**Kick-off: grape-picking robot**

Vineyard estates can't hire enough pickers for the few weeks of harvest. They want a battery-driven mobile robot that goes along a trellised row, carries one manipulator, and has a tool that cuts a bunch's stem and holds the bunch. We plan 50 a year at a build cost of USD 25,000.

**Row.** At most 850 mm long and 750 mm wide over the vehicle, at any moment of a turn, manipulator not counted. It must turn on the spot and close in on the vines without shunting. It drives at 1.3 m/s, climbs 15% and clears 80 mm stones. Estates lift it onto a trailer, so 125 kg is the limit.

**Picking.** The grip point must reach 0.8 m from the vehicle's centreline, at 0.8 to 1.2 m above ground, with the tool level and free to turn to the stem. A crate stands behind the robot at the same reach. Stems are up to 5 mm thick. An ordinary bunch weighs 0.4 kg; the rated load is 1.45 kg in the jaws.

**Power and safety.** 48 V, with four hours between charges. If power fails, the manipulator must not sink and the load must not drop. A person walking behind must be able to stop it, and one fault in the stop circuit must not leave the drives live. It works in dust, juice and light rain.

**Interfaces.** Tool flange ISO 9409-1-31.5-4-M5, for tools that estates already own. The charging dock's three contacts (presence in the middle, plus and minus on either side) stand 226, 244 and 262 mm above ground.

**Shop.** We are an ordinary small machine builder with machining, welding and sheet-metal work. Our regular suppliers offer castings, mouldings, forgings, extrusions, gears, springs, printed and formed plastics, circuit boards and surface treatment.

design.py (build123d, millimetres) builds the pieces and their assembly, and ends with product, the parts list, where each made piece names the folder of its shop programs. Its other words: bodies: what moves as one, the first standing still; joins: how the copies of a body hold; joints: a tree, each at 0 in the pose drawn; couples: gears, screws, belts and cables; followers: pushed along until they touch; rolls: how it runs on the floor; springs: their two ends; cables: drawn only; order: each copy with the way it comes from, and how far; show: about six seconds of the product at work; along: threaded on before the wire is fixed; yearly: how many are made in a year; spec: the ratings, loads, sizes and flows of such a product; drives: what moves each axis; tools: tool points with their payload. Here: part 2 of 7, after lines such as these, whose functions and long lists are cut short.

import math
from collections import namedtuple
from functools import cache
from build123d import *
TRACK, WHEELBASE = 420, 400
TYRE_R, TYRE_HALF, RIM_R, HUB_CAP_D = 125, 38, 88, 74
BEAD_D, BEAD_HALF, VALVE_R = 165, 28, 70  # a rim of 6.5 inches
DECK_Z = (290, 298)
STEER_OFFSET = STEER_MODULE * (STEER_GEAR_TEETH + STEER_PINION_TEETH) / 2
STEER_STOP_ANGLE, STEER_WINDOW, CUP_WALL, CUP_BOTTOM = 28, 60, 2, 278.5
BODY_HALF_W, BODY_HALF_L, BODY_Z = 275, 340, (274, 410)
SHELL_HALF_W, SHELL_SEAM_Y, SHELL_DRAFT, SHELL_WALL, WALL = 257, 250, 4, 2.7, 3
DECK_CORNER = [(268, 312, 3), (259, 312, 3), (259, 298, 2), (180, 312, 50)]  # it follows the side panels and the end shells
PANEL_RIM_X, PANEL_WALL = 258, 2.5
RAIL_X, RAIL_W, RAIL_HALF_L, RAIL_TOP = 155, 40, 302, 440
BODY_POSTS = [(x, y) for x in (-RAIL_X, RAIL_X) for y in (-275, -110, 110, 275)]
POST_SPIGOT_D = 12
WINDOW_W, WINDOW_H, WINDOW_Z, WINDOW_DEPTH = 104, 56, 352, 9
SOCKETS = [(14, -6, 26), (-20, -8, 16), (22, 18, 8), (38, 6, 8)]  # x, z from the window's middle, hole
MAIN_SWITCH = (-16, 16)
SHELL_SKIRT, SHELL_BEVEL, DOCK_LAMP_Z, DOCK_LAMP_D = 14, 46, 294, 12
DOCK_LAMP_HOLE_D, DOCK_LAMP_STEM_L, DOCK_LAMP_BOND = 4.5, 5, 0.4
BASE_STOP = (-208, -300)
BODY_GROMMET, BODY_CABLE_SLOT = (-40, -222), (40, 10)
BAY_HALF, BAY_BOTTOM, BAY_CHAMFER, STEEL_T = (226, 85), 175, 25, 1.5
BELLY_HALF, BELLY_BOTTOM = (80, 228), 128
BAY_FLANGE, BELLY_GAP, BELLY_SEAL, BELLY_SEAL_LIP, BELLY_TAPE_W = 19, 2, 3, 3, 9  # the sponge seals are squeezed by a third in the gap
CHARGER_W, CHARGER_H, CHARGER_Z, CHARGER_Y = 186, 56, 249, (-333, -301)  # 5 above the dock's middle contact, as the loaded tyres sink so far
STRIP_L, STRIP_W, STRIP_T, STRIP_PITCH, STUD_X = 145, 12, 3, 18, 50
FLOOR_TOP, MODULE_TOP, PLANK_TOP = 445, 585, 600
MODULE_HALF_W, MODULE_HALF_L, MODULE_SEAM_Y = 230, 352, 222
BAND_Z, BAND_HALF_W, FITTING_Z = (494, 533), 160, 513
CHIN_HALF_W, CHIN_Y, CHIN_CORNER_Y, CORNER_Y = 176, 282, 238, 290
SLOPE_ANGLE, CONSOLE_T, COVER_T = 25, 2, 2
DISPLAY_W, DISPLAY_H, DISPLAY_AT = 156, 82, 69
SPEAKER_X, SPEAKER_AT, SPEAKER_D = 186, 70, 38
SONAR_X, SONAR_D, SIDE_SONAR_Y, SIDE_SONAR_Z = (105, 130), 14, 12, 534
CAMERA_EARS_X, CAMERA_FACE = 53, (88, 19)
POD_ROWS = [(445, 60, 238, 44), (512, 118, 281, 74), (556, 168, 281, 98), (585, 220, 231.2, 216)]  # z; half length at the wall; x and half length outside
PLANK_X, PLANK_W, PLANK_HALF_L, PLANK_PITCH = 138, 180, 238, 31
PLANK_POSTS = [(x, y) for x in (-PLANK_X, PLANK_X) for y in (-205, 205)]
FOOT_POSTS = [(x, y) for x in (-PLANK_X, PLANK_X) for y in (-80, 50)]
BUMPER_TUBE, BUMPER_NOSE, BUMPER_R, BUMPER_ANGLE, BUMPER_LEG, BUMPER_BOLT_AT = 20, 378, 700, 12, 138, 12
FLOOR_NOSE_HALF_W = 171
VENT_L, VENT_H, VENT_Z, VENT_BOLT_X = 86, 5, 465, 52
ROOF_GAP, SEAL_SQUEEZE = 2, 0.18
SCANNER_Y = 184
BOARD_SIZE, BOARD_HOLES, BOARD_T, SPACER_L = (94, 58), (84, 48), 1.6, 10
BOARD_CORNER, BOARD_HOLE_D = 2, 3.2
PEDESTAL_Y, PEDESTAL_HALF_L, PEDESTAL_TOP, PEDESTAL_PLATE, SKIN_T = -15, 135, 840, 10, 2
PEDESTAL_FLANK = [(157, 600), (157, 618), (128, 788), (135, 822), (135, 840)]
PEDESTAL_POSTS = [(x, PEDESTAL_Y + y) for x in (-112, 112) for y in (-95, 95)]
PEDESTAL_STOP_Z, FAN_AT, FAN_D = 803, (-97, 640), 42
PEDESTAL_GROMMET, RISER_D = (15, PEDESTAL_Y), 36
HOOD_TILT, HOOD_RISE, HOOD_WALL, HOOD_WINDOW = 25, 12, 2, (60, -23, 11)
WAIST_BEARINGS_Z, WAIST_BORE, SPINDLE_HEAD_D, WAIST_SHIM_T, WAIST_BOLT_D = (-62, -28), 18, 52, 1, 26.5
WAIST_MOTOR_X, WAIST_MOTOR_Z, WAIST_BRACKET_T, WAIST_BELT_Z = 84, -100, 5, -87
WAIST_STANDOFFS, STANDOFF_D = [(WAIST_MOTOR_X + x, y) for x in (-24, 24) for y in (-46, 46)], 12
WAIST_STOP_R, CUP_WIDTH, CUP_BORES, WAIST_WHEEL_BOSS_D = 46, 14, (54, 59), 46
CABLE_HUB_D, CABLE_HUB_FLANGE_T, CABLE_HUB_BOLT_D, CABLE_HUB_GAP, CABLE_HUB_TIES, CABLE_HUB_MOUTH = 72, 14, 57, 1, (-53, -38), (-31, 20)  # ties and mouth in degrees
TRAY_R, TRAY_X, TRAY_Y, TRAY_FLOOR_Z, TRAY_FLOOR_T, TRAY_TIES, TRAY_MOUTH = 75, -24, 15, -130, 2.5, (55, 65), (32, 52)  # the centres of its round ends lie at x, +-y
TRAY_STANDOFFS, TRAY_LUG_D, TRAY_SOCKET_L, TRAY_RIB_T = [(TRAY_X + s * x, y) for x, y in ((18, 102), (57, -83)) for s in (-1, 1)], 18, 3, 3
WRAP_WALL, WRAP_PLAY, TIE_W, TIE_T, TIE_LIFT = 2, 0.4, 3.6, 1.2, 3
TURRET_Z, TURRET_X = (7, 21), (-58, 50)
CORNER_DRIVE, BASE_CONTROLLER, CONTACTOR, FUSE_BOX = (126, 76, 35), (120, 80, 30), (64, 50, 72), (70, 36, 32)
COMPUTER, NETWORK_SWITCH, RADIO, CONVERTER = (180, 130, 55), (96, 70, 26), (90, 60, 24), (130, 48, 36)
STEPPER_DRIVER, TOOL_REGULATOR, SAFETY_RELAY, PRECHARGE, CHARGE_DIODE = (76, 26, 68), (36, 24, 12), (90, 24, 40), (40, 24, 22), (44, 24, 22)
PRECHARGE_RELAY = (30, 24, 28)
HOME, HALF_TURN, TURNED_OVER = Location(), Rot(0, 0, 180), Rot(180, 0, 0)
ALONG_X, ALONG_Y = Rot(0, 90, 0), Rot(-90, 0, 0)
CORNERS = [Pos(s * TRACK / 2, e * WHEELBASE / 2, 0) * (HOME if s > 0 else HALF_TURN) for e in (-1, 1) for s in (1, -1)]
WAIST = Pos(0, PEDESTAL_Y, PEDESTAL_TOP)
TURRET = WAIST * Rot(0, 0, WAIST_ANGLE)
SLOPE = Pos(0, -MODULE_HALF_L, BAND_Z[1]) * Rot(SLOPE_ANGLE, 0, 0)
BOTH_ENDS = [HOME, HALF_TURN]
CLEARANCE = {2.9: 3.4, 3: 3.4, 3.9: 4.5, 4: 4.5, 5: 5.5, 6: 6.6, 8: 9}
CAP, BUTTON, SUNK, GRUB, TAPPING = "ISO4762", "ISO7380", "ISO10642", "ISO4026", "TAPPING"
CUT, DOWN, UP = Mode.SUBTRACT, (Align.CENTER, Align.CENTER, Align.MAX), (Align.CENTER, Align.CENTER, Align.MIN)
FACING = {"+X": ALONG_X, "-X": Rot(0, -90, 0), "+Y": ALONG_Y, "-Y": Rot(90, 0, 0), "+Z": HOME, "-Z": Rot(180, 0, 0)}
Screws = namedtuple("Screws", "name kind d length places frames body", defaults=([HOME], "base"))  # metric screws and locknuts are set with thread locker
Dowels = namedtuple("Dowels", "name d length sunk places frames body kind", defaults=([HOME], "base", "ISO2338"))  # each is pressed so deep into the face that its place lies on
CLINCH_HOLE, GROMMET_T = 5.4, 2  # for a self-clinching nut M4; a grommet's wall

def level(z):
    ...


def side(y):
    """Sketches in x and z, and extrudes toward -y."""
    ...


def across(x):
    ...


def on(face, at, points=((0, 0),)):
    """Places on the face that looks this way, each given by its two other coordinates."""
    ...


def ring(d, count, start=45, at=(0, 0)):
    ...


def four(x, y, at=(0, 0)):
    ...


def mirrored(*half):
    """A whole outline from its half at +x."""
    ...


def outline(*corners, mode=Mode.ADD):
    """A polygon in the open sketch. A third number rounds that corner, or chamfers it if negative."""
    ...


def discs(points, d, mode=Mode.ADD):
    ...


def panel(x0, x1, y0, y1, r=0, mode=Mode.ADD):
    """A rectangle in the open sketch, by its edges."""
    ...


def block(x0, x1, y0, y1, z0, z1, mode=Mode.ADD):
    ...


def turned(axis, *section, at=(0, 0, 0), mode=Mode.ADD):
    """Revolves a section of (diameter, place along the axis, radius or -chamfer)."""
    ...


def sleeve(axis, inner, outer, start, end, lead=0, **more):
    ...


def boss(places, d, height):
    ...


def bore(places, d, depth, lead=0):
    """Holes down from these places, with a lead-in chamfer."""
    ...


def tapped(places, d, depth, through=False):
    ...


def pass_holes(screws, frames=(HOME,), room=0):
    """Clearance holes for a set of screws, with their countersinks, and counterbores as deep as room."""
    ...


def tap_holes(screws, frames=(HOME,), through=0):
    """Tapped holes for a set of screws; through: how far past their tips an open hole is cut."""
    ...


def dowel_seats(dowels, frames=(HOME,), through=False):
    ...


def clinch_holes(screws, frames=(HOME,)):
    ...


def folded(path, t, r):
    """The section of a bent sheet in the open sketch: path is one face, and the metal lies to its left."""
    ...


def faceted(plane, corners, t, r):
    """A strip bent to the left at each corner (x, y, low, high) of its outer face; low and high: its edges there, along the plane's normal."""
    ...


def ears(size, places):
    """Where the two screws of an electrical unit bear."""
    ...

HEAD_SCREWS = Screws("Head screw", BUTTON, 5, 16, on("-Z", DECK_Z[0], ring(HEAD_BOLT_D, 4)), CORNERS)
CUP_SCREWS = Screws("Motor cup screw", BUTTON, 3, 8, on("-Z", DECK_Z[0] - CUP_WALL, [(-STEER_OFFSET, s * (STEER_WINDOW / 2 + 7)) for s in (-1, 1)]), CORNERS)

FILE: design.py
def make_hub_rotor():
    """The hub motor's drum is the tyre's rim; the valve is on its inboard side, and ends within the tyre's flank."""
    with BuildPart() as rotor:
        turned("X", (25.1, -31), (2 * RIM_R, -31), (2 * RIM_R, 33), (HUB_CAP_D, 33), (HUB_CAP_D, 40, -1), (0, 40), (0, 30), (25.1, 30), (25.1, 22.1), (152, 22.1), (152, -22.1), (25.1, -22.1))
        sleeve("X", BEAD_D, 2 * TYRE_R, -BEAD_HALF, BEAD_HALF, mode=CUT)
        boss(on("-X", -31, [(0, VALVE_R)]), 7.5, 6)
    return rotor.part


def make_tyre():
    """The legs' only springing. At 1.5 bar it sinks 5 under its share of the weight, so all four wheels bear until one stands 18 high or low."""
    half = [(238, 8, 36), (230, TYRE_HALF - 8, 10), (205, TYRE_HALF - 4, 8), (2 * RIM_R + 6, BEAD_HALF - 5, 4), (BEAD_D, BEAD_HALF - 6), (BEAD_D, BEAD_HALF), (2 * RIM_R + 0.2, BEAD_HALF),
            (2 * RIM_R + 0.2, 31), (204, TYRE_HALF + 1, 12), (238, TYRE_HALF - 4, 14), (2 * TYRE_R, 9, 40)]
    with BuildPart() as tyre:
        turned("X", *half, *((d, -x, *r) for d, x, *r in reversed(half)))
        for x, d in ((-16, 242), (0, 245), (16, 242)):
            sleeve("X", d, 2 * TYRE_R + 2, x - 1, x + 1, mode=CUT)
        with Locations(*(Rot(15 * k + 7.5 * (s > 0), 0, 0) * Pos(s * 28, 0, TYRE_R - 3) * Rot(0, s * 22, 0) * Rot(0, 0, 25) for k in range(24) for s in (-1, 1))):
            Box(17, 2, 6, mode=CUT)
    return tyre.part


def make_wheel_ring():
    with BuildPart() as trim:
        turned("X", (HUB_CAP_D + 0.3, 33), (HUB_CAP_D + 6, 33), (HUB_CAP_D + 6, 38), (164, 38), (164, 33), (170, 33), (170, 35.5), (184, 35.5), (184, 37.5), (172, 40.5, 6), (HUB_CAP_D + 0.3, 40.5))
    return trim.part


# ---------------------------------------------------------------- body

TOP_SHEET_Z = BODY_Z[1] - WALL
DRIVES_AT = [Pos(x, y, DECK_Z[1]) * Rot(0, 0, 90 if x > 0 else -90) for y in (-170, 170) for x in (62, -62)]
CONTROLLER_AT, PRECHARGE_AT = Pos(0, 0, DECK_Z[1]), on("-Z", DECK_Z[0], [(0, -192)])[0] * Rot(0, 0, 90)
CONTACTORS_AT, FUSES_AT = ([on("-Z", DECK_Z[0], [(s * 46, y)])[0] * Rot(0, 0, -s * 90) for s in (1, -1)] for y in (-180, 180))
CHARGE_DIODE_AT, PRECHARGE_RELAY_AT = Pos(56, -258, DECK_Z[1]), on("-Z", DECK_Z[0], [(-48, -121)])[0]
DECK_CABLE_HOLES, BATTERY_SOCKET, CHARGER_CABLE_Y = [(0, -130), (0, 130)], (120, 0), -270
KINGPIN_HOLE_D, DECK_CABLE_D, CHARGER_CABLE_SLOT = 33, 32, (26, 10)
STRIPS_Z = [CHARGER_Z + k * STRIP_PITCH for k in (-1, 0, 1)]
STUDS = [(x, z) for z in STRIPS_Z for x in (-STUD_X, STUD_X)]
STRIP_FACE_Y, CHARGER_WEB_Y = CHARGER_Y[0] - 1, CHARGER_Y[0] + 12
WINDOW_BACK_Y = WINDOW_DEPTH - BODY_HALF_L
SHELL_POSTS, NOTCH_W = [p for p in BODY_POSTS if p[1] < -SHELL_SEAM_Y], POST_SPIGOT_D + 2
PANEL_INSIDE_X = BODY_HALF_W - PANEL_WALL
LAMPS_AT = [e * Pos(BODY_HALF_W - 4.5, s * 331, 355) * Rot(0, 0, s * 45) * ALONG_X * Pos(0, 0, 0.1) for e in BOTH_ENDS for s in (-1, 1)]
DOCK_LAMP_AT = Pos(0, BODY_Z[0] - SHELL_SKIRT + SHELL_BEVEL - DOCK_LAMP_Z - BODY_HALF_L, DOCK_LAMP_Z) * Rot(135, 0, 0) * Pos(0, 0, SHELL_WALL - WALL + DOCK_LAMP_BOND)

POST_FOOT_SCREWS = Screws("Post foot screw", BUTTON, 6, 20, on("-Z", DECK_Z[0], BODY_POSTS))
RAIL_SCREWS = Screws("Rail screw", CAP, 6, 30, on("+Z", RAIL_TOP - 14, BODY_POSTS))
DECK_UNIT_SCREWS = Screws("Deck unit screw", CAP, 4, 8, ears(CORNER_DRIVE, DRIVES_AT) + ears(BASE_CONTROLLER, [CONTROLLER_AT]) + ears(CONTACTOR, CONTACTORS_AT) + ears(FUSE_BOX, FUSES_AT)
                          + ears(PRECHARGE, [PRECHARGE_AT]) + ears(CHARGE_DIODE, [CHARGE_DIODE_AT]) + ears(PRECHARGE_RELAY, [PRECHARGE_RELAY_AT]))
BAY_SCREWS = Screws("Bay screw", BUTTON, 5, 8, on("-Z", DECK_Z[0] - STEEL_T, four(190, 97) + four(110, 97)))
BELLY_SCREWS = Screws("Belly screw", BUTTON, 5, 10, on("-Z", DECK_Z[0] - BELLY_GAP - STEEL_T, four(30, BELLY_HALF[1] + 16)))
BATTERY_SCREWS = Screws("Battery screw", BUTTON, 6, 12, on("-Z", BAY_BOTTOM, four(150, 35)))
DOOR_SCREWS = Screws("Door screw", SUNK, 3, 8, on("+X", BAY_HALF[0] + 3, four(60, 30, (0, 244))), BOTH_ENDS)
CHARGER_BRACKET_SCREWS = Screws("Charger bracket screw", BUTTON, 5, 10, on("-Z", DECK_Z[0] - 3, [(-60, -278), (60, -278)]))
CHARGER_SCREWS = Screws("Charger screw", BUTTON, 4, 40, on("-Y", CHARGER_Y[0], four(85, 20, (0, CHARGER_Z))))
SHELL_BRACKETS = [e * Pos(x, 0, 0) for e in BOTH_ENDS for x in (-118, 118)]
SHELL_SCREWS = Screws("Shell screw", BUTTON, 4, 16, on("-Z", DECK_Z[0], [(-14, -288), (14, -288)]), SHELL_BRACKETS)
WINDOW_SCREWS = Screws("Window screw", SUNK, 3, 16, on("-Y", -BODY_HALF_L, four(30, 33, (0, WINDOW_Z)) + [(-57, WINDOW_Z), (57, WINDOW_Z)]))
PANEL_SCREWS = Screws("Panel screw", BUTTON, 4, 12, on("-Z", DECK_Z[0], [(243, -45), (243, 45)]), BOTH_ENDS)  # reached between the wheels; the battery comes out behind the panel


def make_deck():
    with BuildPart() as deck:
        with BuildSketch(level(DECK_Z[0])):
            outline(*mirrored(*((x, s * y, r) for s in (-1, 1) for x, y, r in DECK_CORNER[::s])))
            discs(four(TRACK / 2, WHEELBASE / 2), KINGPIN_HOLE_D, CUT)
            with Locations(*four(TRACK / 2 - STEER_OFFSET, WHEELBASE / 2)):
                RectangleRounded(STEER_WINDOW, STEER_WINDOW, 4, mode=CUT)
            with Locations(BATTERY_SOCKET, (-BATTERY_SOCKET[0], 0)):
                RectangleRounded(60, 110, 10, mode=CUT)
            discs(DECK_CABLE_HOLES, DECK_CABLE_D + 2 * GROMMET_T, CUT)
            with Locations((0, CHARGER_CABLE_Y)):
                SlotOverall(*(size + 2 * GROMMET_T for size in CHARGER_CABLE_SLOT), mode=CUT)
        extrude(amount=DECK_Z[1] - DECK_Z[0])
        pass_holes(HEAD_SCREWS, CORNERS)
        pass_holes(POST_FOOT_SCREWS)
        pass_holes(SHELL_SCREWS, SHELL_BRACKETS)
        pass_holes(PANEL_SCREWS, BOTH_ENDS)
        for screws in (DECK_UNIT_SCREWS, BAY_SCREWS, BELLY_SCREWS, CHARGER_BRACKET_SCREWS, CUP_SCREWS):
            tap_holes(screws, screws.frames, through=4)
    return deck.part


def post(d, length, screw, depth):
    with BuildPart() as part:
        sleeve("Z", 0, d, 0, length, 0.5)
        tapped(on("+Z", length) + on("-Z", 0), screw, depth)
    return part.part


def make_body_post():
    """Its shoulder carries the top sheet or an end shell, and its spigot the rail."""
    shoulder, top = TOP_SHEET_Z - DECK_Z[1], BODY_Z[1] - DECK_Z[1]
    with BuildPart() as part:
        turned("Z", (0, 0), (20, 0, -0.5), (20, shoulder, -0.5), (POST_SPIGOT_D, shoulder), (POST_SPIGOT_D, top, -0.3), (0, top))
        tapped(on("+Z", top) + on("-Z", 0), 6, 16)
    return part.part


def bay_section(inset=0):
    w, low = BAY_HALF[1] - inset, BAY_BOTTOM + inset
    c = BAY_CHAMFER - 0.6 * inset
    return [(-w, low + c), (c - w, low), (w - c, low), (w, low + c)]


def make_battery_bay():
    w, top = BAY_HALF[1], DECK_Z[0] - STEEL_T
    with BuildPart() as bay:
        with BuildSketch(across(0)):
            folded([(-w - BAY_FLANGE, top), (-w, top), *bay_section(), (w, top), (w + BAY_FLANGE, top)], STEEL_T, STEEL_T)
        extrude(amount=BAY_HALF[0], both=True)
        pass_holes(BAY_SCREWS)
        pass_holes(BATTERY_SCREWS)
    return bay.part


def make_battery():
    low = BAY_BOTTOM + STEEL_T
    with BuildPart() as pack:
        with BuildSketch(across(0)):
            outline((-80, 286, 4), (-80, low + 25, 4), (-55, low, 4), (55, low, 4), (80, low + 25, 4), (80, 286, 4))
        extrude(amount=BAY_HALF[0], both=True)
        with BuildSketch(level(286)), Locations(BATTERY_SOCKET):
            RectangleRounded(24, 40, 3)
        extrude(amount=-12, mode=CUT)
        tap_holes(BATTERY_SCREWS)
        tap_holes(DOOR_SCREWS, BOTH_ENDS)
    return pack.part


def make_battery_door():
    with BuildPart() as door:
        with BuildSketch(across(BAY_HALF[0])):
            outline((-BAY_HALF[1], 286, 3), *((*p, 6) for p in bay_section()), (BAY_HALF[1], 286, 3))
        extrude(amount=3)
        pass_holes(DOOR_SCREWS)
    return door.part


def make_belly_box():
    """Floor, ends and flanges; the two sides are welded on, tight all round."""
    (w, l), top, t = BELLY_HALF, DECK_Z[0] - BELLY_GAP - STEEL_T, STEEL_T
    with BuildPart() as box:
        with BuildSketch(across(0)):
            folded([(-l - 23, top), (-l, top), (-l, BELLY_BOTTOM), (l, BELLY_BOTTOM), (l, top), (l + 23, top)], t, t)
        extrude(amount=w - t, both=True)
        pass_holes(BELLY_SCREWS)
    return box.part


def belly_rim(gap, end):
    """The line that runs under the deck and round the battery bay, this far from both."""
    flange, under = BAY_HALF[1] + BAY_FLANGE, DECK_Z[0] - gap
    return mirrored((end, under), (flange + 4, under), (flange, under - STEEL_T), (BAY_HALF[1] + gap, under - STEEL_T), *bay_section(-gap)[:1:-1])


def make_belly_side():
    end, low = BELLY_HALF[1] + STEEL_T, BELLY_BOTTOM - STEEL_T
    with BuildPart() as wall:
        with BuildSketch(across(BELLY_HALF[0])):
            outline(*belly_rim(BELLY_GAP, end), (-end, low, 3 * STEEL_T), (end, low, 3 * STEEL_T))
        extrude(amount=-STEEL_T)
    return wall.part


def make_belly_edge_seal():
    """It straddles a side's upper edge, and presses on the deck and the battery bay."""
    end = BELLY_HALF[1] + STEEL_T + BELLY_TAPE_W
    with BuildPart() as seal:
        with BuildSketch(across(BELLY_HALF[0] + BELLY_SEAL_LIP)):
            outline(*belly_rim(BELLY_GAP - BELLY_SEAL, end), *belly_rim(BELLY_GAP + BELLY_SEAL_LIP, end)[::-1])
            for s in (-1, 1):  # its lips are cut off at the flanges
                panel(s * (BELLY_HALF[1] - STEEL_T), s * end, BELLY_BOTTOM, DECK_Z[0] - BELLY_GAP, mode=CUT)
        extrude(amount=-STEEL_T - 2 * BELLY_SEAL_LIP)
        add(make_belly_side(), mode=CUT)
    return seal.part


def make_belly_end_seal():
    """It lies on a flange, from one edge seal to the other."""
    half, inner, rim = BELLY_HALF[0] - STEEL_T - BELLY_SEAL_LIP, BELLY_HALF[1] + STEEL_T, DECK_Z[0] - BELLY_GAP
    with BuildPart() as seal:
        block(-half, half, inner, inner + BELLY_TAPE_W, rim, rim + BELLY_SEAL)
    return seal.part


def make_charger_bracket():
    back = CHARGER_Y[1]
    with BuildPart() as bracket:
        with BuildSketch(across(0)):
            folded([(back + 35, DECK_Z[0]), (back, DECK_Z[0]), (back, CHARGER_Z - CHARGER_H / 2)], 3, 3)
        extrude(amount=CHARGER_W / 2, both=True)
        with BuildSketch(side(back + 3)), Locations((0, CHARGER_Z)):
            RectangleRounded(120, 40, 6)
        extrude(amount=3, mode=CUT)
        with BuildSketch(level(DECK_Z[0])), Locations((0, back + 35)):
            RectangleRounded(36, 36, 8)
        extrude(amount=-3, mode=CUT)
        pass_holes(CHARGER_BRACKET_SCREWS)
        clinch_holes(CHARGER_SCREWS)
    return bracket.part


def make_charging_block():
    front, back = CHARGER_Y
    with BuildPart() as part:
        with BuildSketch(side(back)), Locations((0, CHARGER_Z)):
            RectangleRounded(CHARGER_W, CHARGER_H, 3)
        extrude(amount=back - front)
        with BuildSketch(side(STRIP_FACE_Y + STRIP_T)), Locations(*((0, z) for z in STRIPS_Z)):
            RectangleRounded(STRIP_L + 0.4, STRIP_W + 0.4, 2.2)
        extrude(amount=STRIP_T, mode=CUT)
        with BuildSketch(side(back)), Locations((0, CHARGER_Z)):
            RectangleRounded(130, 49, 6)
        extrude(amount=back - CHARGER_WEB_Y, mode=CUT)
        bore(on("-Y", front, STUDS), CLEARANCE[4], 20)
        pass_holes(CHARGER_SCREWS)
    return part.part


def make_charging_strip():
    with BuildPart() as strip:
        with BuildSketch(side(STRIP_T)):
            RectangleRounded(STRIP_L, STRIP_W, 2)
            discs([(-STUD_X, 0), (STUD_X, 0)], 4, CUT)  # for self-clinching studs M4
        extrude(amount=STRIP_T)
    return strip.part


@cache
def shell_body(inset):
    """The body's end, set in by so much: an end shell before it is trimmed, or its forming tool."""
    face, low, high, half, bevel = inset - BODY_HALF_L, BODY_Z[0] - SHELL_SKIRT + inset, BODY_Z[1] - inset, SHELL_HALF_W + 10, SHELL_BEVEL - 0.6 * inset
    with BuildPart() as body:
        with BuildSketch(level(low)):
            outline(*mirrored((190, face, 120 - inset), (half, face + 17), (half + 10, 10 * inset - SHELL_SEAM_Y)))
        extrude(amount=high - low)
        rim = lambda z: [e for e in body.edges() if abs(e.center().Z - z) < 0.01 and e.center().Y < -305 and abs(e.center().X) < half - 1]
        chamfer(rim(low), bevel)
        fillet(rim(low + bevel), 24 - inset)
        fillet(rim(high), 14 - inset)
    return body.part


def end_shell():
    add(shell_body(WALL - SHELL_WALL))
    add(shell_body(WALL), mode=CUT)
    block(-SHELL_HALF_W, SHELL_HALF_W, -BODY_HALF_L - 1, -SHELL_SEAM_Y - 0.3, 0, 500, Mode.INTERSECT)
    split(bisect_by=Plane(Pos(0, 32 - BODY_HALF_L, BODY_Z[0]) * Rot(-SHELL_DRAFT, 0, 0)))
    for x, y in SHELL_POSTS:  # open notches, so that the shell slides out from under the rails
        block(x - NOTCH_W / 2, x + NOTCH_W / 2, y - NOTCH_W / 2, -SHELL_SEAM_Y, TOP_SHEET_Z - 1, BODY_Z[1], CUT)


def make_shell_bracket():
    """Glued into an end shell."""
    wall = WALL + 0.1 - BODY_HALF_L
    with BuildPart() as bracket:
        with BuildSketch(across(0)):
            folded([(wall, 385), (wall, DECK_Z[1] + 22), (wall + 22, DECK_Z[1]), (-280, DECK_Z[1])], 3, 3)
        extrude(amount=22, both=True)
        clinch_holes(SHELL_SCREWS)
    return bracket.part


def make_window_frame():
    with BuildPart() as frame:
        with BuildSketch(side(WINDOW_BACK_Y)), Locations((0, WINDOW_Z)):
            RectangleRounded(WINDOW_W + 24, WINDOW_H + 18, 6)
            RectangleRounded(WINDOW_W, WINDOW_H, 4, mode=CUT)
        extrude(amount=WINDOW_DEPTH - WALL)
        bore(WINDOW_SCREWS.places, CLEARANCE[3], WINDOW_DEPTH)
    return frame.part


def make_front_shell():
    with BuildPart() as shell:
        end_shell()
    return shell.part

def make_rear_shell():
    with BuildPart() as shell:
        end_shell()
        with BuildSketch(side(WINDOW_BACK_Y)), Locations((0, WINDOW_Z)):
            RectangleRounded(WINDOW_W, WINDOW_H, 4)
        extrude(amount=WINDOW_DEPTH, mode=CUT)
        pass_holes(WINDOW_SCREWS)
        block(-CHARGER_W / 2 - 2, CHARGER_W / 2 + 2, -BODY_HALF_L, CHARGER_Y[1], 0, CHARGER_Z + CHARGER_H / 2 + 2, CUT)  # room over the charging block
        bore(on("+Z", BODY_Z[1], [BASE_STOP]), 22.5, WALL)
        bore([DOCK_LAMP_AT], DOCK_LAMP_HOLE_D, DOCK_LAMP_STEM_L)
    return shell.part


def make_connector_panel():
    with BuildPart() as plate:
        with BuildSketch(side(WINDOW_BACK_Y + 3)):
            with Locations((0, WINDOW_Z)):
                RectangleRounded(WINDOW_W + 22, WINDOW_H + 22, 6)
            for x, z, d in [*SOCKETS, (*MAIN_SWITCH, 16)]:
                discs([(x, WINDOW_Z + z)], d + 0.4, CUT)
        extrude(amount=3)
        tap_holes(WINDOW_SCREWS, through=2)
    return plate.part


def make_top_sheet():
    with BuildPart() as sheet:
        with BuildSketch(level(TOP_SHEET_Z)):
            RectangleRounded(2 * SHELL_HALF_W, 2 * SHELL_SEAM_Y, 1)
            with Locations(BODY_GROMMET):
                SlotOverall(*(size + 2 * GROMMET_T for size in BODY_CABLE_SLOT), mode=CUT)
            discs([p for p in BODY_POSTS if abs(p[1]) < SHELL_SEAM_Y], POST_SPIGOT_D + 0.6, CUT)
        extrude(amount=WALL)
    return sheet.part


PANEL_BEADS = [((-48, 402), (-148, 300)), ((101, 375), (61, 300)), ((276, 375), (179, 300))]


def panel_body(inset, mode=Mode.ADD):
    """A side panel's outer form, or with its wall as inset the forming tool's."""
    sections = []
    for x, step in ((PANEL_RIM_X - inset, inset - 0.5), (BODY_HALF_W - 9 - 0.4 * inset, inset), (BODY_HALF_W - inset, 9 + 0.4 * inset)):
        with BuildSketch(across(x)) as section:
            outline(*mirrored((296 - 0.4 * step, 265 + step, 26 - step), (335.5 - step, 299 + 0.4 * step, 26 - step), (335.5 - step, 416 - step, 22 - step)))
        sections.append(section.sketch)
    loft(sections, ruled=True, mode=mode)
    for a, b in PANEL_BEADS:
        beads = []
        for x, width in ((BODY_HALF_W - inset - 0.2, 6), (BODY_HALF_W - inset + 0.6, 2)):
            with BuildSketch(across(x)) as bead:
                SlotCenterPoint((Vector(a) + Vector(b)) / 2, b, width)
            beads.append(bead.sketch)
        loft(beads, mode=mode)


def make_side_panel():
    with BuildPart() as tray:
        panel_body(0)
        panel_body(PANEL_WALL, CUT)
        bore(LAMPS_AT[:2], 4, 6.5)
    return tray.part


def make_panel_bracket():
    """Bonded into a side panel with an elastic glue."""
    with BuildPart() as bracket:
        with BuildSketch(side(0)):
            folded([(230, DECK_Z[1]), (PANEL_INSIDE_X, DECK_Z[1]), (PANEL_INSIDE_X, 385)], 2, 2)
        extrude(amount=130, both=True)
        clinch_holes(PANEL_SCREWS)
    return bracket.part


def make_panel_seal():
    """Glued along a side panel's upper rim, it presses on the top sheet and the end shells."""
    with BuildPart() as seal:
        block(PANEL_RIM_X - 6, PANEL_RIM_X, -310, 310, BODY_Z[1] - 6 * SEAL_SQUEEZE, BODY_Z[1] + 6)
    return seal.part


def make_corner_lamp():
    with BuildPart() as lamp:
        with BuildSketch():
            SlotOverall(56, 5)
        extrude(amount=1.5)
    return lamp.part


def make_top_rail():
    """A slotted profile, as mounting rails have."""
    with BuildPart() as rail:
        with BuildSketch(side(0)):
            panel(-RAIL_W / 2, RAIL_W / 2, BODY_Z[1], RAIL_TOP, 2)
            outline(*mirrored((5.5, RAIL_TOP + 1), (5.5, RAIL_TOP - 4), (9, RAIL_TOP - 4, 0.5), (9, RAIL_TOP - 14, 0.5)), mode=CUT)
            for s in (-1, 1):
                panel(s * 12, s * 17, BODY_Z[1] + 3, RAIL_TOP - 3, 1, CUT)
        extrude(amount=RAIL_HALF_L, both=True)
        pass_holes(RAIL_SCREWS, [Pos(-RAIL_X, 0, 0)])
        tap_holes(FLOOR_SCREWS, [Pos(-RAIL_X, 0, 0)], through=6)
    return rail.part


# ---------------------------------------------------------------- control module

COMPUTER_AT, NETWORK_AT, RADIO_AT = Pos(0, -15, FLOOR_TOP), Pos(-55, 140, FLOOR_TOP) * Rot(0, 0, 90), Pos(55, 140, FLOOR_TOP) * Rot(0, 0, 90)
CONVERTERS_AT = [Pos(x, -15, FLOOR_TOP) * Rot(0, 0, math.copysign(90, -x)) for x in (180, -180)]
STOP_BOARD_AT, SAFETY_RELAY_AT = Pos(50, -160, FLOOR_TOP), Pos(-62, -128, FLOOR_TOP)
BOARD_POSTS = four(BOARD_HOLES[0] / 2, BOARD_HOLES[1] / 2)
CORNER_ANGLE = math.degrees(math.atan2(MODULE_HALF_L - CORNER_Y, MODULE_HALF_W - BAND_HALF_W))
CORNER_BUTTONS_AT = [Pos(s * BAND_HALF_W, -MODULE_HALF_L, FITTING_Z) * Rot(0, 0, s * CORNER_ANGLE) * Pos(s * 42, 0, 0) * FACING["-Y"] for s in (1, -1)]
END_SONARS_AT = on("-Y", -MODULE_HALF_L, [(s * x, FITTING_Z) for s in (-1, 1) for x in SONAR_X])
SIDE_SONARS_AT = on("+X", POD_ROWS[1][2], [(s * SIDE_SONAR_Y, SIDE_SONAR_Z) for s in (-1, 1)])
SPEAKERS = [(-SPEAKER_X, SPEAKER_AT), (SPEAKER_X, SPEAKER_AT)]
NOSE_SEAM_Y = MODULE_SEAM_Y + 0.3
BAND_CENTRE = on("-Y", -MODULE_HALF_L, [(0, FITTING_Z)])[0]
BUMPER_CENTRE_Y = BUMPER_TUBE / 2 - BUMPER_NOSE + BUMPER_R
BUMPER_LEGS = [Pos(0, BUMPER_CENTRE_Y, FLOOR_TOP + BUMPER_TUBE / 2) * Rot(0, 0, s * BUMPER_ANGLE) * Pos(0, -BUMPER_R, 0) * FACING["+X" if s > 0 else "-X"] for s in (1, -1)]
BUMPER_BOLTS = [(round(p.X), round(p.Y)) for p in ((leg * Pos(0, 0, BUMPER_BOLT_AT)).position for leg in BUMPER_LEGS)] + [(0, BUMPER_TUBE / 2 - BUMPER_NOSE)]

FLOOR_SCREWS = Screws("Floor screw", CAP, 6, 30, on("+Z", FLOOR_TOP, four(RAIL_X, 150)))
MODULE_POST_SCREWS = Screws("Module post screw", SUNK, 6, 16, on("-Z", RAIL_TOP, PLANK_POSTS + FOOT_POSTS))
MODULE_UNIT_SCREWS = Screws("Module unit screw", CAP, 4, 6, ears(COMPUTER, [COMPUTER_AT]) + ears(NETWORK_SWITCH, [NETWORK_AT]) + ears(RADIO, [RADIO_AT]) + ears(CONVERTER, CONVERTERS_AT)
                            + ears(SAFETY_RELAY, [SAFETY_RELAY_AT]))
STOP_SPACER_SCREWS = Screws("Stop spacer screw", SUNK, 3, 8, [STOP_BOARD_AT * p for p in on("-Z", RAIL_TOP - FLOOR_TOP, BOARD_POSTS)])
BUMPER_SCREWS = Screws("Bumper screw", SUNK, 5, 12, on("-Z", RAIL_TOP, BUMPER_BOLTS), BOTH_ENDS)
NOSE_SCREWS = Screws("Nose screw", BUTTON, 4, 10, on("-Z", RAIL_TOP, [(x, 13 - CHIN_Y) for x in (-110, -60, 60, 110)]), BOTH_ENDS)
POD_SCREWS = Screws("Side screw", BUTTON, 4, 10, on("-Z", RAIL_TOP, [(MODULE_HALF_W - 12, y) for y in (-170, 0, 170)]), BOTH_ENDS)
VENT_SCREWS = Screws("Vent screw", BUTTON, 3, 5, on("-Y", -CHIN_Y, [(-VENT_BOLT_X, VENT_Z), (VENT_BOLT_X, VENT_Z)]), BOTH_ENDS)
CONSOLE_SCREWS = Screws("Console screw", BUTTON, 3, 6, [SLOPE * p for p in on("+Z", CONSOLE_T, [(-150, 10), (150, 10)])], BOTH_ENDS)
BAND_SCREWS = Screws("Band screw", BUTTON, 3, 6, [BAND_CENTRE * Pos(s * CAMERA_EARS_X, 0, 0) for s in (-1, 1)], BOTH_ENDS)
PLANK_SCREWS = Screws("Plank screw", BUTTON, 6, 25, on("+Z", PLANK_TOP, PLANK_POSTS))
SCANNER_SCREWS = Screws("Scanner screw", CAP, 4, 10, on("-Z", PLANK_TOP - 3, [(-28, SCANNER_Y), (28, SCANNER_Y)]))


def make_module_floor():
    """Its corners follow the chins, so that a hand comes down on the base's stop button."""
    half = [(MODULE_HALF_W, CHIN_CORNER_Y, 4), (FLOOR_NOSE_HALF_W, CHIN_Y + 4, 10), (FLOOR_NOSE_HALF_W, BUMPER_NOSE - 21, 6), (150, BUMPER_NOSE - 17, 200), (40, BUMPER_NOSE - 2, 200)]
    with BuildPart() as floor:
        with BuildSketch(level(RAIL_TOP)):
            outline(*mirrored(*((x, -y, r) for x, y, r in reversed(half)), *half))
            with Locations(BODY_GROMMET):
                SlotOverall(*(size + 2 * GROMMET_T for size in BODY_CABLE_SLOT), mode=CUT)
        extrude(amount=FLOOR_TOP - RAIL_TOP)
        for screws in (FLOOR_SCREWS, MODULE_POST_SCREWS, STOP_SPACER_SCREWS, BUMPER_SCREWS, NOSE_SCREWS, POD_SCREWS):
            pass_holes(screws, screws.frames)
        tap_holes(MODULE_UNIT_SCREWS, through=2)
    return floor.part


def make_module_post():
    return post(16, MODULE_TOP - FLOOR_TOP, 6, 15)


def make_bumper():
    """It stands ahead of the stop button, the sonars and the shells."""
    ends = [(leg.position, (leg * Pos(0, 0, BUMPER_LEG)).position) for leg in BUMPER_LEGS]
    with BuildPart() as bar:
        with BuildLine() as path:
            Line(ends[1][1], ends[1][0])
            ThreePointArc(ends[1][0], (0, BUMPER_CENTRE_Y - BUMPER_R, ends[0][0].Z), ends[0][0])
            Line(*ends[0])
        with BuildSketch(Plane(BUMPER_LEGS[1] * Pos(0, 0, BUMPER_LEG))):
            RectangleRounded(BUMPER_TUBE, BUMPER_TUBE, 4)
            RectangleRounded(BUMPER_TUBE - 4, BUMPER_TUBE - 4, 2, mode=CUT)
        sweep(path=path.wire())
        bore(BUMPER_SCREWS.places, 7, BUMPER_SCREWS.length)  # for rivet nuts
    return bar.part


def make_tube_plug():
    with BuildPart() as plug:
        with BuildSketch():
            RectangleRounded(BUMPER_TUBE, BUMPER_TUBE, 4)
        extrude(amount=3)
        with BuildSketch():
            RectangleRounded(BUMPER_TUBE - 4, BUMPER_TUBE - 4, 2)
        extrude(amount=-12)
    return plug.part


def make_chin():
    """The recessed wall under a nose, with a flange that stands on the floor."""
    half, flange = [(CHIN_HALF_W, -CHIN_Y), (MODULE_HALF_W, -CHIN_CORNER_Y), (MODULE_HALF_W, -NOSE_SEAM_Y)], CHIN_HALF_W - 6
    with BuildPart() as chin:
        faceted(Plane.XY, [(*p, FLOOR_TOP, BAND_Z[0]) for p in mirrored(*half[::-1])[::-1]], COVER_T, COVER_T)
        block(-flange - 2, flange + 2, -CHIN_Y, COVER_T - CHIN_Y, FLOOR_TOP, FLOOR_TOP + 6, CUT)
        with BuildSketch(across(0)):
            folded([(-CHIN_Y, FLOOR_TOP + 10), (-CHIN_Y, FLOOR_TOP), (22 - CHIN_Y, FLOOR_TOP)], COVER_T, COVER_T)
        extrude(amount=flange, both=True)
        with BuildSketch(side(COVER_T - CHIN_Y)), Locations((0, VENT_Z)):  # the computer's air comes in here
            SlotOverall(VENT_L, VENT_H)
        extrude(amount=COVER_T, mode=CUT)
        clinch_holes(NOSE_SCREWS)
        pass_holes(VENT_SCREWS)
    return chin.part


def make_vent_screen():
    """Keeps leaves and wasps out of a chin's slot."""
    with BuildPart() as screen:
        with BuildSketch(side(2 * COVER_T - CHIN_Y)), Locations((0, VENT_Z)):
            RectangleRounded(2 * VENT_BOLT_X + 12, 18, 3)
            with GridLocations(5, 1, 17, 1):
                SlotOverall(10, 2.5, 90, mode=CUT)
        extrude(amount=COVER_T)
        tap_holes(VENT_SCREWS, through=1)
    return screen.part


def make_shelf():
    """Closes a nose from below, between band and chin."""
    with BuildPart() as shelf:
        with BuildSketch(level(BAND_Z[0])):
            outline(*mirrored((BAND_HALF_W, -MODULE_HALF_L, 2 * WALL), (MODULE_HALF_W, -CORNER_Y, 2 * WALL), (MODULE_HALF_W, WALL - CHIN_CORNER_Y + 4)))
            offset(amount=-WALL)
            outline(*mirrored((CHIN_HALF_W - 4, 8 - CHIN_Y, 4), (MODULE_HALF_W - 8, 4 - CHIN_CORNER_Y)), mode=CUT)
        extrude(amount=COVER_T)
    return shelf.part


def band():
    """A nose's upright wall. Its top edge follows the slope, and a flange carries the console."""
    rise, flange = math.tan(math.radians(SLOPE_ANGLE)), BAND_HALF_W - 5
    half = [(x, -y, BAND_Z[0], BAND_Z[1] + rise * max(0, MODULE_HALF_L - y - WALL)) for x, y in ((BAND_HALF_W, MODULE_HALF_L), (MODULE_HALF_W, CORNER_Y), (MODULE_HALF_W, NOSE_SEAM_Y))]
    faceted(Plane.XY, mirrored(*half[::-1])[::-1], WALL, WALL)
    block(-300, 300, -400, 0, MODULE_TOP - CONSOLE_T, PLANK_TOP, CUT)
    block(-flange - 2, flange + 2, -MODULE_HALF_L, WALL - MODULE_HALF_L, BAND_Z[1] - 5, BAND_Z[1], CUT)
    with BuildSketch(across(0)) as section:
        folded([(17 - MODULE_HALF_L, BAND_Z[1] + 17 * rise), (-MODULE_HALF_L, BAND_Z[1]), (-MODULE_HALF_L, BAND_Z[1] - 8)], WALL, WALL)
    extrude(section.sketch, flange, both=True)
    tap_holes(CONSOLE_SCREWS, through=1)
    pass_holes(BAND_SCREWS)
    bore(END_SONARS_AT, SONAR_D + 0.2, WALL + 1)


def make_rear_band():
    with BuildPart() as wall:
        band()
        bore([BAND_CENTRE], 22.4, WALL + 1)
        bore(CORNER_BUTTONS_AT, 16.4, WALL + 1)
    return wall.part


def make_front_band():
    with BuildPart() as wall:
        band()
        with BuildSketch(Plane(BAND_CENTRE)):
            SlotOverall(CAMERA_FACE[0] + 0.6, CAMERA_FACE[1] + 0.6)
        extrude(amount=-WALL - 1, mode=CUT)
    return wall.part


def console():
    """The slope, and a lip that goes under the planks."""
    angle = math.radians(SLOPE_ANGLE)
    corner, length = (MODULE_HALF_L - CORNER_Y) / math.cos(angle), (MODULE_TOP - CONSOLE_T - BAND_Z[1]) / math.sin(angle)
    lip = MODULE_HALF_L - NOSE_SEAM_Y - length * math.cos(angle)
    with BuildSketch(across(0)) as section:
        folded([(0, 0), (length, 0), (length + lip * math.cos(angle), -lip * math.sin(angle))], CONSOLE_T, CONSOLE_T)
    extrude(section.sketch, MODULE_HALF_W, both=True)
    with BuildSketch() as plan:
        outline(*mirrored((BAND_HALF_W, 0, 6), (MODULE_HALF_W, corner, 6), (MODULE_HALF_W, 2 * length)))
        discs(SPEAKERS, SPEAKER_D + 0.4, CUT)
    extrude(plan.sketch, 20, both=True, mode=Mode.INTERSECT)
    pass_holes(CONSOLE_SCREWS, [SLOPE.inverse()])


def make_rear_console():
    with BuildPart() as plate:
        console()
        with BuildSketch(), Locations((0, DISPLAY_AT)):
            RectangleRounded(DISPLAY_W + 0.4, DISPLAY_H + 0.4, 1)
        extrude(amount=CONSOLE_T, mode=CUT)
    return plate.part


def make_front_console():
    with BuildPart() as plate:
        console()
    return plate.part


def make_display():
    with BuildPart() as display:
        with BuildSketch():
            RectangleRounded(DISPLAY_W, DISPLAY_H, 1)
        extrude(amount=CONSOLE_T)
        with BuildSketch():
            RectangleRounded(DISPLAY_W + 12, DISPLAY_H + 9, 2)
        extrude(amount=-9)
    return display.part


def make_button_plate():
    with BuildPart() as plate:
        with BuildSketch():
            RectangleRounded(2 * CAMERA_EARS_X + 14, 30, 3)
            Circle(11.2, mode=CUT)
            discs([(-CAMERA_EARS_X, 0), (CAMERA_EARS_X, 0)], 3, CUT)
        extrude(amount=-3)
    return plate.part


@cache
def make_depth_camera():
    """Its ears lie behind the panel, whose back is at z = 0."""
    with BuildPart() as camera:
        with BuildSketch():
            RectangleRounded(2 * CAMERA_EARS_X + 10, 26, 6)
        extrude(amount=-20)
        with BuildSketch():
            SlotOverall(*CAMERA_FACE)
        extrude(amount=WALL)
        bore(on("+Z", WALL, [(-28, 0), (0, 0), (18, 0), (32, 0)]), 9, 1)
        bore(on("+Z", 0, [(-CAMERA_EARS_X, 0), (CAMERA_EARS_X, 0)]), 3, 8)
    return camera.part


def make_module_side():
    with BuildPart() as wall:
        with BuildSketch(side(0)):
            folded([(MODULE_HALF_W - 20, FLOOR_TOP), (MODULE_HALF_W, FLOOR_TOP), (MODULE_HALF_W, MODULE_TOP)], COVER_T, COVER_T)
        extrude(amount=MODULE_SEAM_Y, both=True)
        with BuildSketch(across(MODULE_HALF_W)):  # a window behind the pod
            outline(*mirrored((50, 470, 10), (145, 562, 6)))
        extrude(amount=-COVER_T, mode=CUT)
        clinch_holes(POD_SCREWS)
    return wall.part


@cache
def make_pod_skin():
    with BuildPart() as skin:
        faceted(side(0), [(x, z, -outside, outside) for z, _, x, outside in POD_ROWS], COVER_T, COVER_T)
        bore(SIDE_SONARS_AT, SONAR_D + 0.2, WALL)
    return skin.part


def pod_guard(end):
    """Closes one end of a side pod, and holds its skin in a groove."""
    with BuildPart() as guard:
        for z, at_wall, x, outside in POD_ROWS:
            proud = 2 if z == MODULE_TOP else 5
            corners = (MODULE_HALF_W, at_wall), (max(x - 7, MODULE_HALF_W + 0.6), outside - 4), (x + 2.5, outside - 4), (x + 2.5, outside + proud), (MODULE_HALF_W, at_wall + proud)
            with BuildSketch(level(z)):
                outline(*((a, end * b) for a, b in corners))
        loft(ruled=True)
        add(make_pod_skin(), mode=CUT)
    return guard.part


def make_left_pod_guard():
    return pod_guard(-1)


def make_right_pod_guard():
    return pod_guard(1)


def make_plank():
    """A 15 x 180 slotted table profile."""
    middle = (MODULE_TOP + PLANK_TOP) / 2
    with BuildPart() as plank:
        with BuildSketch(side(0)):
            panel(-PLANK_W / 2, PLANK_W / 2, MODULE_TOP, PLANK_TOP, 1)
            discs([(k * PLANK_PITCH, middle) for k in (-2, -1, 1, 2)], 9, CUT)
            with Locations((0, middle)):
                SlotOverall(14, 9, mode=CUT)
            with Locations(*(((k + 0.5) * PLANK_PITCH, PLANK_TOP) for k in range(-3, 3))):
                outline(*mirrored((3, 1), (3, -2.5), (5.5, -2.5, 0.5), (5.5, -7, 0.5)), mode=CUT)
        extrude(amount=PLANK_HALF_L, both=True)
        bore(on("+Z", PLANK_TOP, [(0, y) for x, y in PLANK_POSTS + FOOT_POSTS if x > 0]), CLEARANCE[6], 15)
    return plank.part


def make_centre_strip():
    end = PLANK_HALF_L + 3
    with BuildPart() as strip:
        with BuildSketch(across(0)):
            folded([(end, MODULE_TOP + 0.5), (end, PLANK_TOP), (-end, PLANK_TOP), (-end, MODULE_TOP + 0.5)], 3, 3)
        extrude(amount=PLANK_X - PLANK_W / 2 - ROOF_GAP, both=True)
        bore(on("+Z", PLANK_TOP, [PEDESTAL_GROMMET]), RISER_D + 2 * GROMMET_T, 3)
        bore(on("+Z", PLANK_TOP, [(0, SCANNER_Y)]), 14, 3)
        pass_holes(SCANNER_SCREWS)
        pass_holes(STRIP_SCREWS)
    return strip.part


def make_roof_seal():
    """Glued on the centre strip's edge, it presses on a plank."""
    edge = PLANK_X - PLANK_W / 2 - ROOF_GAP
    with BuildPart() as seal:
        block(edge, edge + ROOF_GAP * (1 + SEAL_SQUEEZE), 3 - PLANK_HALF_L, PLANK_HALF_L - 3, PLANK_TOP - 5, PLANK_TOP)
    return seal.part


def make_scanner():
    with BuildPart() as scanner:
        turned("Z", (0, 0), (92, 0), (92, 18), (88, 18), (88, 54), (92, 54), (92, 68, 5), (0, 68))
        bore(on("-Z", 0, [(-28, 0), (28, 0)]), 4, 10)
    return scanner.part


@cache
def make_board():
    with BuildPart() as board:
        with BuildSketch():
            RectangleRounded(*BOARD_SIZE, BOARD_CORNER)
            discs(BOARD_POSTS, BOARD_HOLE_D, CUT)
        extrude(amount=BOARD_T)
    return board.part


def make_stop_board():
    return make_board()


def make_motion_board():
    return make_board()


# ---------------------------------------------------------------- pedestal

FOOT_TOP, TOP_PLATE_Z = PLANK_TOP + PEDESTAL_PLATE, PEDESTAL_TOP - PEDESTAL_PLATE
REAR_Y = PEDESTAL_Y - PEDESTAL_HALF_L - SKIN_T
PEDESTAL_ENDS = [HOME, Pos(0, 2 * PEDESTAL_Y, 0) * HALF_TURN]
DRIVERS_AT = [Pos(x, PEDESTAL_Y + y, FOOT_TOP) * Rot(0, 0, 90) for x in (-86, -56, -26) for y in (-50, 50)][1:]
MOTION_BOARD_AT = Pos(101, REAR_Y + SKIN_T, 682) * ALONG_Y * Rot(0, 0, -90)
TERMINALS_AT, TERMINAL_EARS_X = Pos(5, REAR_Y + SKIN_T, 704) * ALONG_Y, 53
FLANK_LEAN = math.degrees(math.atan2(PEDESTAL_FLANK[1][0] - PEDESTAL_FLANK[2][0], PEDESTAL_FLANK[2][1] - PEDESTAL_FLANK[1][1]))
HOOD_AT = Pos(PEDESTAL_FLANK[2][0], PEDESTAL_Y, PEDESTAL_FLANK[2][1]) * Rot(0, -FLANK_LEAN, 0) * Pos(0, 0, -34) * ALONG_X * Rot(0, 0, 90)
HOOD_FACE = Pos(0, 0, HOOD_RISE) * Rot(-HOOD_TILT, 0, 0)
VINE_CAMERA_AT = HOOD_AT * HOOD_FACE

FOOT_SCREWS = Screws("Foot screw", CAP, 6, 35, on("+Z", FOOT_TOP, FOOT_POSTS))
STRIP_SCREWS = Screws("Strip screw", CAP, 4, 10, on("-Z", PLANK_TOP - 3, four(32, 118, (0, PEDESTAL_Y))))
COLUMN_FOOT_SCREWS = Screws("Column foot screw", SUNK, 6, 25, on("-Z", PLANK_TOP, PEDESTAL_POSTS))
COLUMN_TOP_SCREWS = Screws("Column top screw", SUNK, 6, 25, on("+Z", PEDESTAL_TOP, PEDESTAL_POSTS))
DRIVER_SCREWS = Screws("Driver screw", CAP, 4, 8, ears(STEPPER_DRIVER, DRIVERS_AT))
FACE_SCREWS = Screws("Face screw", BUTTON, 3, 8, on("-Y", REAR_Y, [(-125, 835), (125, 835), (-146, 606), (-50, 606), (50, 606), (146, 606)]), PEDESTAL_ENDS)
FLANK_SCREWS = Screws("Flank screw", BUTTON, 3, 8, on("+X", PEDESTAL_FLANK[0][0], [(PEDESTAL_Y + y, 606) for y in (-115, 0, 115)])
                      + on("+X", PEDESTAL_FLANK[-1][0], [(PEDESTAL_Y + y, 835) for y in (-115, 115)]), PEDESTAL_ENDS)
FACE_UNIT_SCREWS = Screws("Face unit screw", BUTTON, 3, 6, [MOTION_BOARD_AT * p for p in on("-Z", -SKIN_T, BOARD_POSTS)]
                          + [TERMINALS_AT * p for p in on("-Z", -SKIN_T, [(-TERMINAL_EARS_X, 0), (TERMINAL_EARS_X, 0)])])
STOP_BOARD_SCREWS, MOTION_BOARD_SCREWS = (Screws(name, BUTTON, 3, 6, on("+Z", SPACER_L + BOARD_T, BOARD_POSTS), [at]) for name, at in (("Stop board screw", STOP_BOARD_AT), ("Motion board screw", MOTION_BOARD_AT)))
VINE_CAMERA_SCREWS = Screws("Camera screw", BUTTON, 3, 6, [VINE_CAMERA_AT * Pos(s * CAMERA_EARS_X, 0, 0) for s in (-1, 1)], PEDESTAL_ENDS[1:])


def pedestal_plate(z, half_width):
    with BuildSketch(level(z)) as plan, Locations((0, PEDESTAL_Y)):
        RectangleRounded(2 * (half_width - SKIN_T), 2 * PEDESTAL_HALF_L, 1)
    extrude(plan.sketch, PEDESTAL_PLATE)
    tap_holes(FACE_SCREWS, PEDESTAL_ENDS)
    tap_holes(FLANK_SCREWS, PEDESTAL_ENDS)


def make_foot_plate():
    with BuildPart() as plate:
        pedestal_plate(PLANK_TOP, PEDESTAL_FLANK[0][0])
        bore(on("+Z", FOOT_TOP, [PEDESTAL_GROMMET]), RISER_D + 2 * GROMMET_T, PEDESTAL_PLATE)
        with BuildSketch(level(PLANK_TOP)):
            panel(50, 122, PEDESTAL_Y - 72, PEDESTAL_Y + 72, 12)
        extrude(amount=PEDESTAL_PLATE, mode=CUT)
        pass_holes(FOOT_SCREWS)
        pass_holes(COLUMN_FOOT_SCREWS)
        tap_holes(DRIVER_SCREWS, through=5)
        tap_holes(STRIP_SCREWS, through=5)
    return plate.part


def make_top_plate():
    with BuildPart() as plate:
        pedestal_plate(TOP_PLATE_Z, PEDESTAL_FLANK[-1][0])
        bore([WAIST], SPINDLE_HEAD_D + 2, PEDESTAL_PLATE)
        dowel_seats(WAIST_STOP_PINS, [WAIST], True)
        pass_holes(COLUMN_TOP_SCREWS)
        pass_holes(WAIST_HOUSING_SCREWS, [WAIST])
        pass_holes(STANDOFF_TOP_SCREWS, [WAIST])
        bore([WAIST * Pos(*WAIST_SENSOR)], 5, PEDESTAL_PLATE)
    return plate.part


def make_column():
    return post(20, TOP_PLATE_Z - FOOT_TOP, 6, 18)


def face_skin():
    with BuildSketch(side(REAR_Y + SKIN_T)) as face:
        outline(*mirrored(*PEDESTAL_FLANK))
    extrude(face.sketch, SKIN_T)
    pass_holes(FACE_SCREWS)


def make_rear_skin():
    with BuildPart() as skin:
        face_skin()
        bore(on("-Y", REAR_Y, [(0, PEDESTAL_STOP_Z)]), 22.4, SKIN_T)
        bore(on("-Y", REAR_Y, [FAN_AT]), FAN_D + 0.4, SKIN_T)
        pass_holes(FACE_UNIT_SCREWS)
    return skin.part


def make_front_skin():
    with BuildPart() as skin:
        face_skin()
        with BuildSketch(side(REAR_Y + SKIN_T)), Locations((0, 770)), GridLocations(70, 10, 2, 5):  # the fan's outlet
            SlotOverall(56, 4)
        extrude(amount=SKIN_T, mode=CUT)
    return skin.part


def flank_skin():
    with BuildSketch(side(PEDESTAL_Y)) as section:
        folded(PEDESTAL_FLANK, SKIN_T, SKIN_T)
    extrude(section.sketch, PEDESTAL_HALF_L, both=True)
    pass_holes(FLANK_SCREWS)


def make_path_skin():
    with BuildPart() as skin:
        flank_skin()
    return skin.part


def make_vine_skin():
    half, low, high = HOOD_WINDOW
    with BuildPart() as skin:
        flank_skin()
        with BuildSketch(Plane(HOOD_AT)):
            panel(-half, half, low, high, 2)
        extrude(amount=-SKIN_T, mode=CUT)
    return skin.part


def make_camera_hood():
    """Tips the vine camera up to the height at which the bunches hang."""
    half, low, high = HOOD_WINDOW
    with BuildPart() as hood:
        with BuildSketch():
            panel(-half - 10, half + 10, low - 8, high + 8, 6)
        extrude(amount=HOOD_WALL)
        for inset, mode in ((0, Mode.ADD), (HOOD_WALL, CUT)):
            with BuildSketch(Plane(HOOD_FACE).offset(-inset)):
                RectangleRounded(2 * (half + HOOD_WALL - inset), 33 - 2 * inset, 8 - inset)
            extrude(amount=-30, mode=mode)
        split(bisect_by=Plane.XY)
        with BuildSketch(Plane(HOOD_FACE)):
            SlotOverall(CAMERA_FACE[0] + 0.6, CAMERA_FACE[1] + 0.6)
        extrude(amount=-HOOD_WALL, mode=CUT)
        pass_holes(VINE_CAMERA_SCREWS, [HOOD_AT.inverse()])
    return hood.part


def make_fan():
    with BuildPart() as fan:
        turned("Z", (0, -22), (FAN_D, -22), (FAN_D, 0), (47, 0), (47, 2.5, 1.5), (0, 2.5))
        with BuildSketch(level(2.5)):
            for d in (38, 30, 22):
                Circle(d / 2)
                Circle(d / 2 - 2.5, mode=CUT)
            with PolarLocations(0, 3):
                Rectangle(40, 2, mode=CUT)
        extrude(amount=-25, mode=CUT)
    return fan.part


def make_terminal_strip():
    with BuildPart() as strip:
        block(-TERMINAL_EARS_X - 6, TERMINAL_EARS_X + 6, -11, 11, 0, 8)
        with Locations((0, 0, 8)), GridLocations(8, 1, 12, 1):
            Box(7, 20, 10, align=UP)
        bore(on("-Z", 0, [(-TERMINAL_EARS_X, 0), (TERMINAL_EARS_X, 0)]), 3, 8)
    return strip.part


# ---------------------------------------------------------------- waist: origin on the pedestal's top

WAIST_SENSOR = (-54, 0)

WAIST_MAGNET_AT = on("-Z", TURRET_Z[0], ring(-2 * WAIST_SENSOR[0], 1, 170))[0]  # it meets the sensor at the low end of the range
WAIST_DOWELS, WAIST_DOWEL_L = ring(WAIST_BOLT_D, 2, 0), 16
WAIST_STOP_PINS = Dowels("Waist stop pin", 6, 16, PEDESTAL_PLATE, on("+Z", 0, [(-WAIST_STOP_R, 0)]), [WAIST])  # the two pins meet 2.5 degrees past each end of the range
TURRET_STOP_PINS = Dowels("Turret stop pin", 6, 20, TURRET_Z[1] - TURRET_Z[0], on("-Z", TURRET_Z[0], [(-WAIST_STOP_R, 0)]), [TURRET], "turret")
WAIST_MOTOR_AT = Pos(WAIST_MOTOR_X, 0, WAIST_MOTOR_Z)
SPINDLE_FOOT, SPINDLE_TOP, WAIST_WHEEL_WEB = WAIST_BEARINGS_Z[0] + WAIST_SHIM_T, TURRET_Z[0] + 2, WAIST_BEARINGS_Z[0] - 12
WAIST_WHEEL_RECESS, STANDOFF_FOOT = WAIST_WHEEL_WEB - 2, WAIST_MOTOR_Z + WAIST_BRACKET_T
TRAY_END = Pos(TRAY_X, TRAY_Y, 0)
TRAY_TIES_AT = [TRAY_END * Rot(0, 0, a) * Pos(TRAY_R, 0, TRAY_FLOOR_Z + TIE_LIFT) for a in TRAY_TIES]
CABLE_HUB_TIES_AT = [Rot(0, 0, a) * Pos(CABLE_HUB_D / 2, 0, TRAY_FLOOR_Z + TIE_LIFT) * HALF_TURN for a in CABLE_HUB_TIES]
WAIST_HOUSING_SCREWS = Screws("Waist housing screw", SUNK, 5, 20, on("+Z", 0, ring(78, 6, 30)), [WAIST])
STANDOFF_TOP_SCREWS = Screws("Standoff top screw", SUNK, 5, 20, on("+Z", 0, WAIST_STANDOFFS + TRAY_STANDOFFS), [WAIST])
STANDOFF_FOOT_SCREWS = Screws("Standoff foot screw", CAP, 5, 16, on("-Z", WAIST_MOTOR_Z, WAIST_STANDOFFS + TRAY_STANDOFFS), [WAIST])
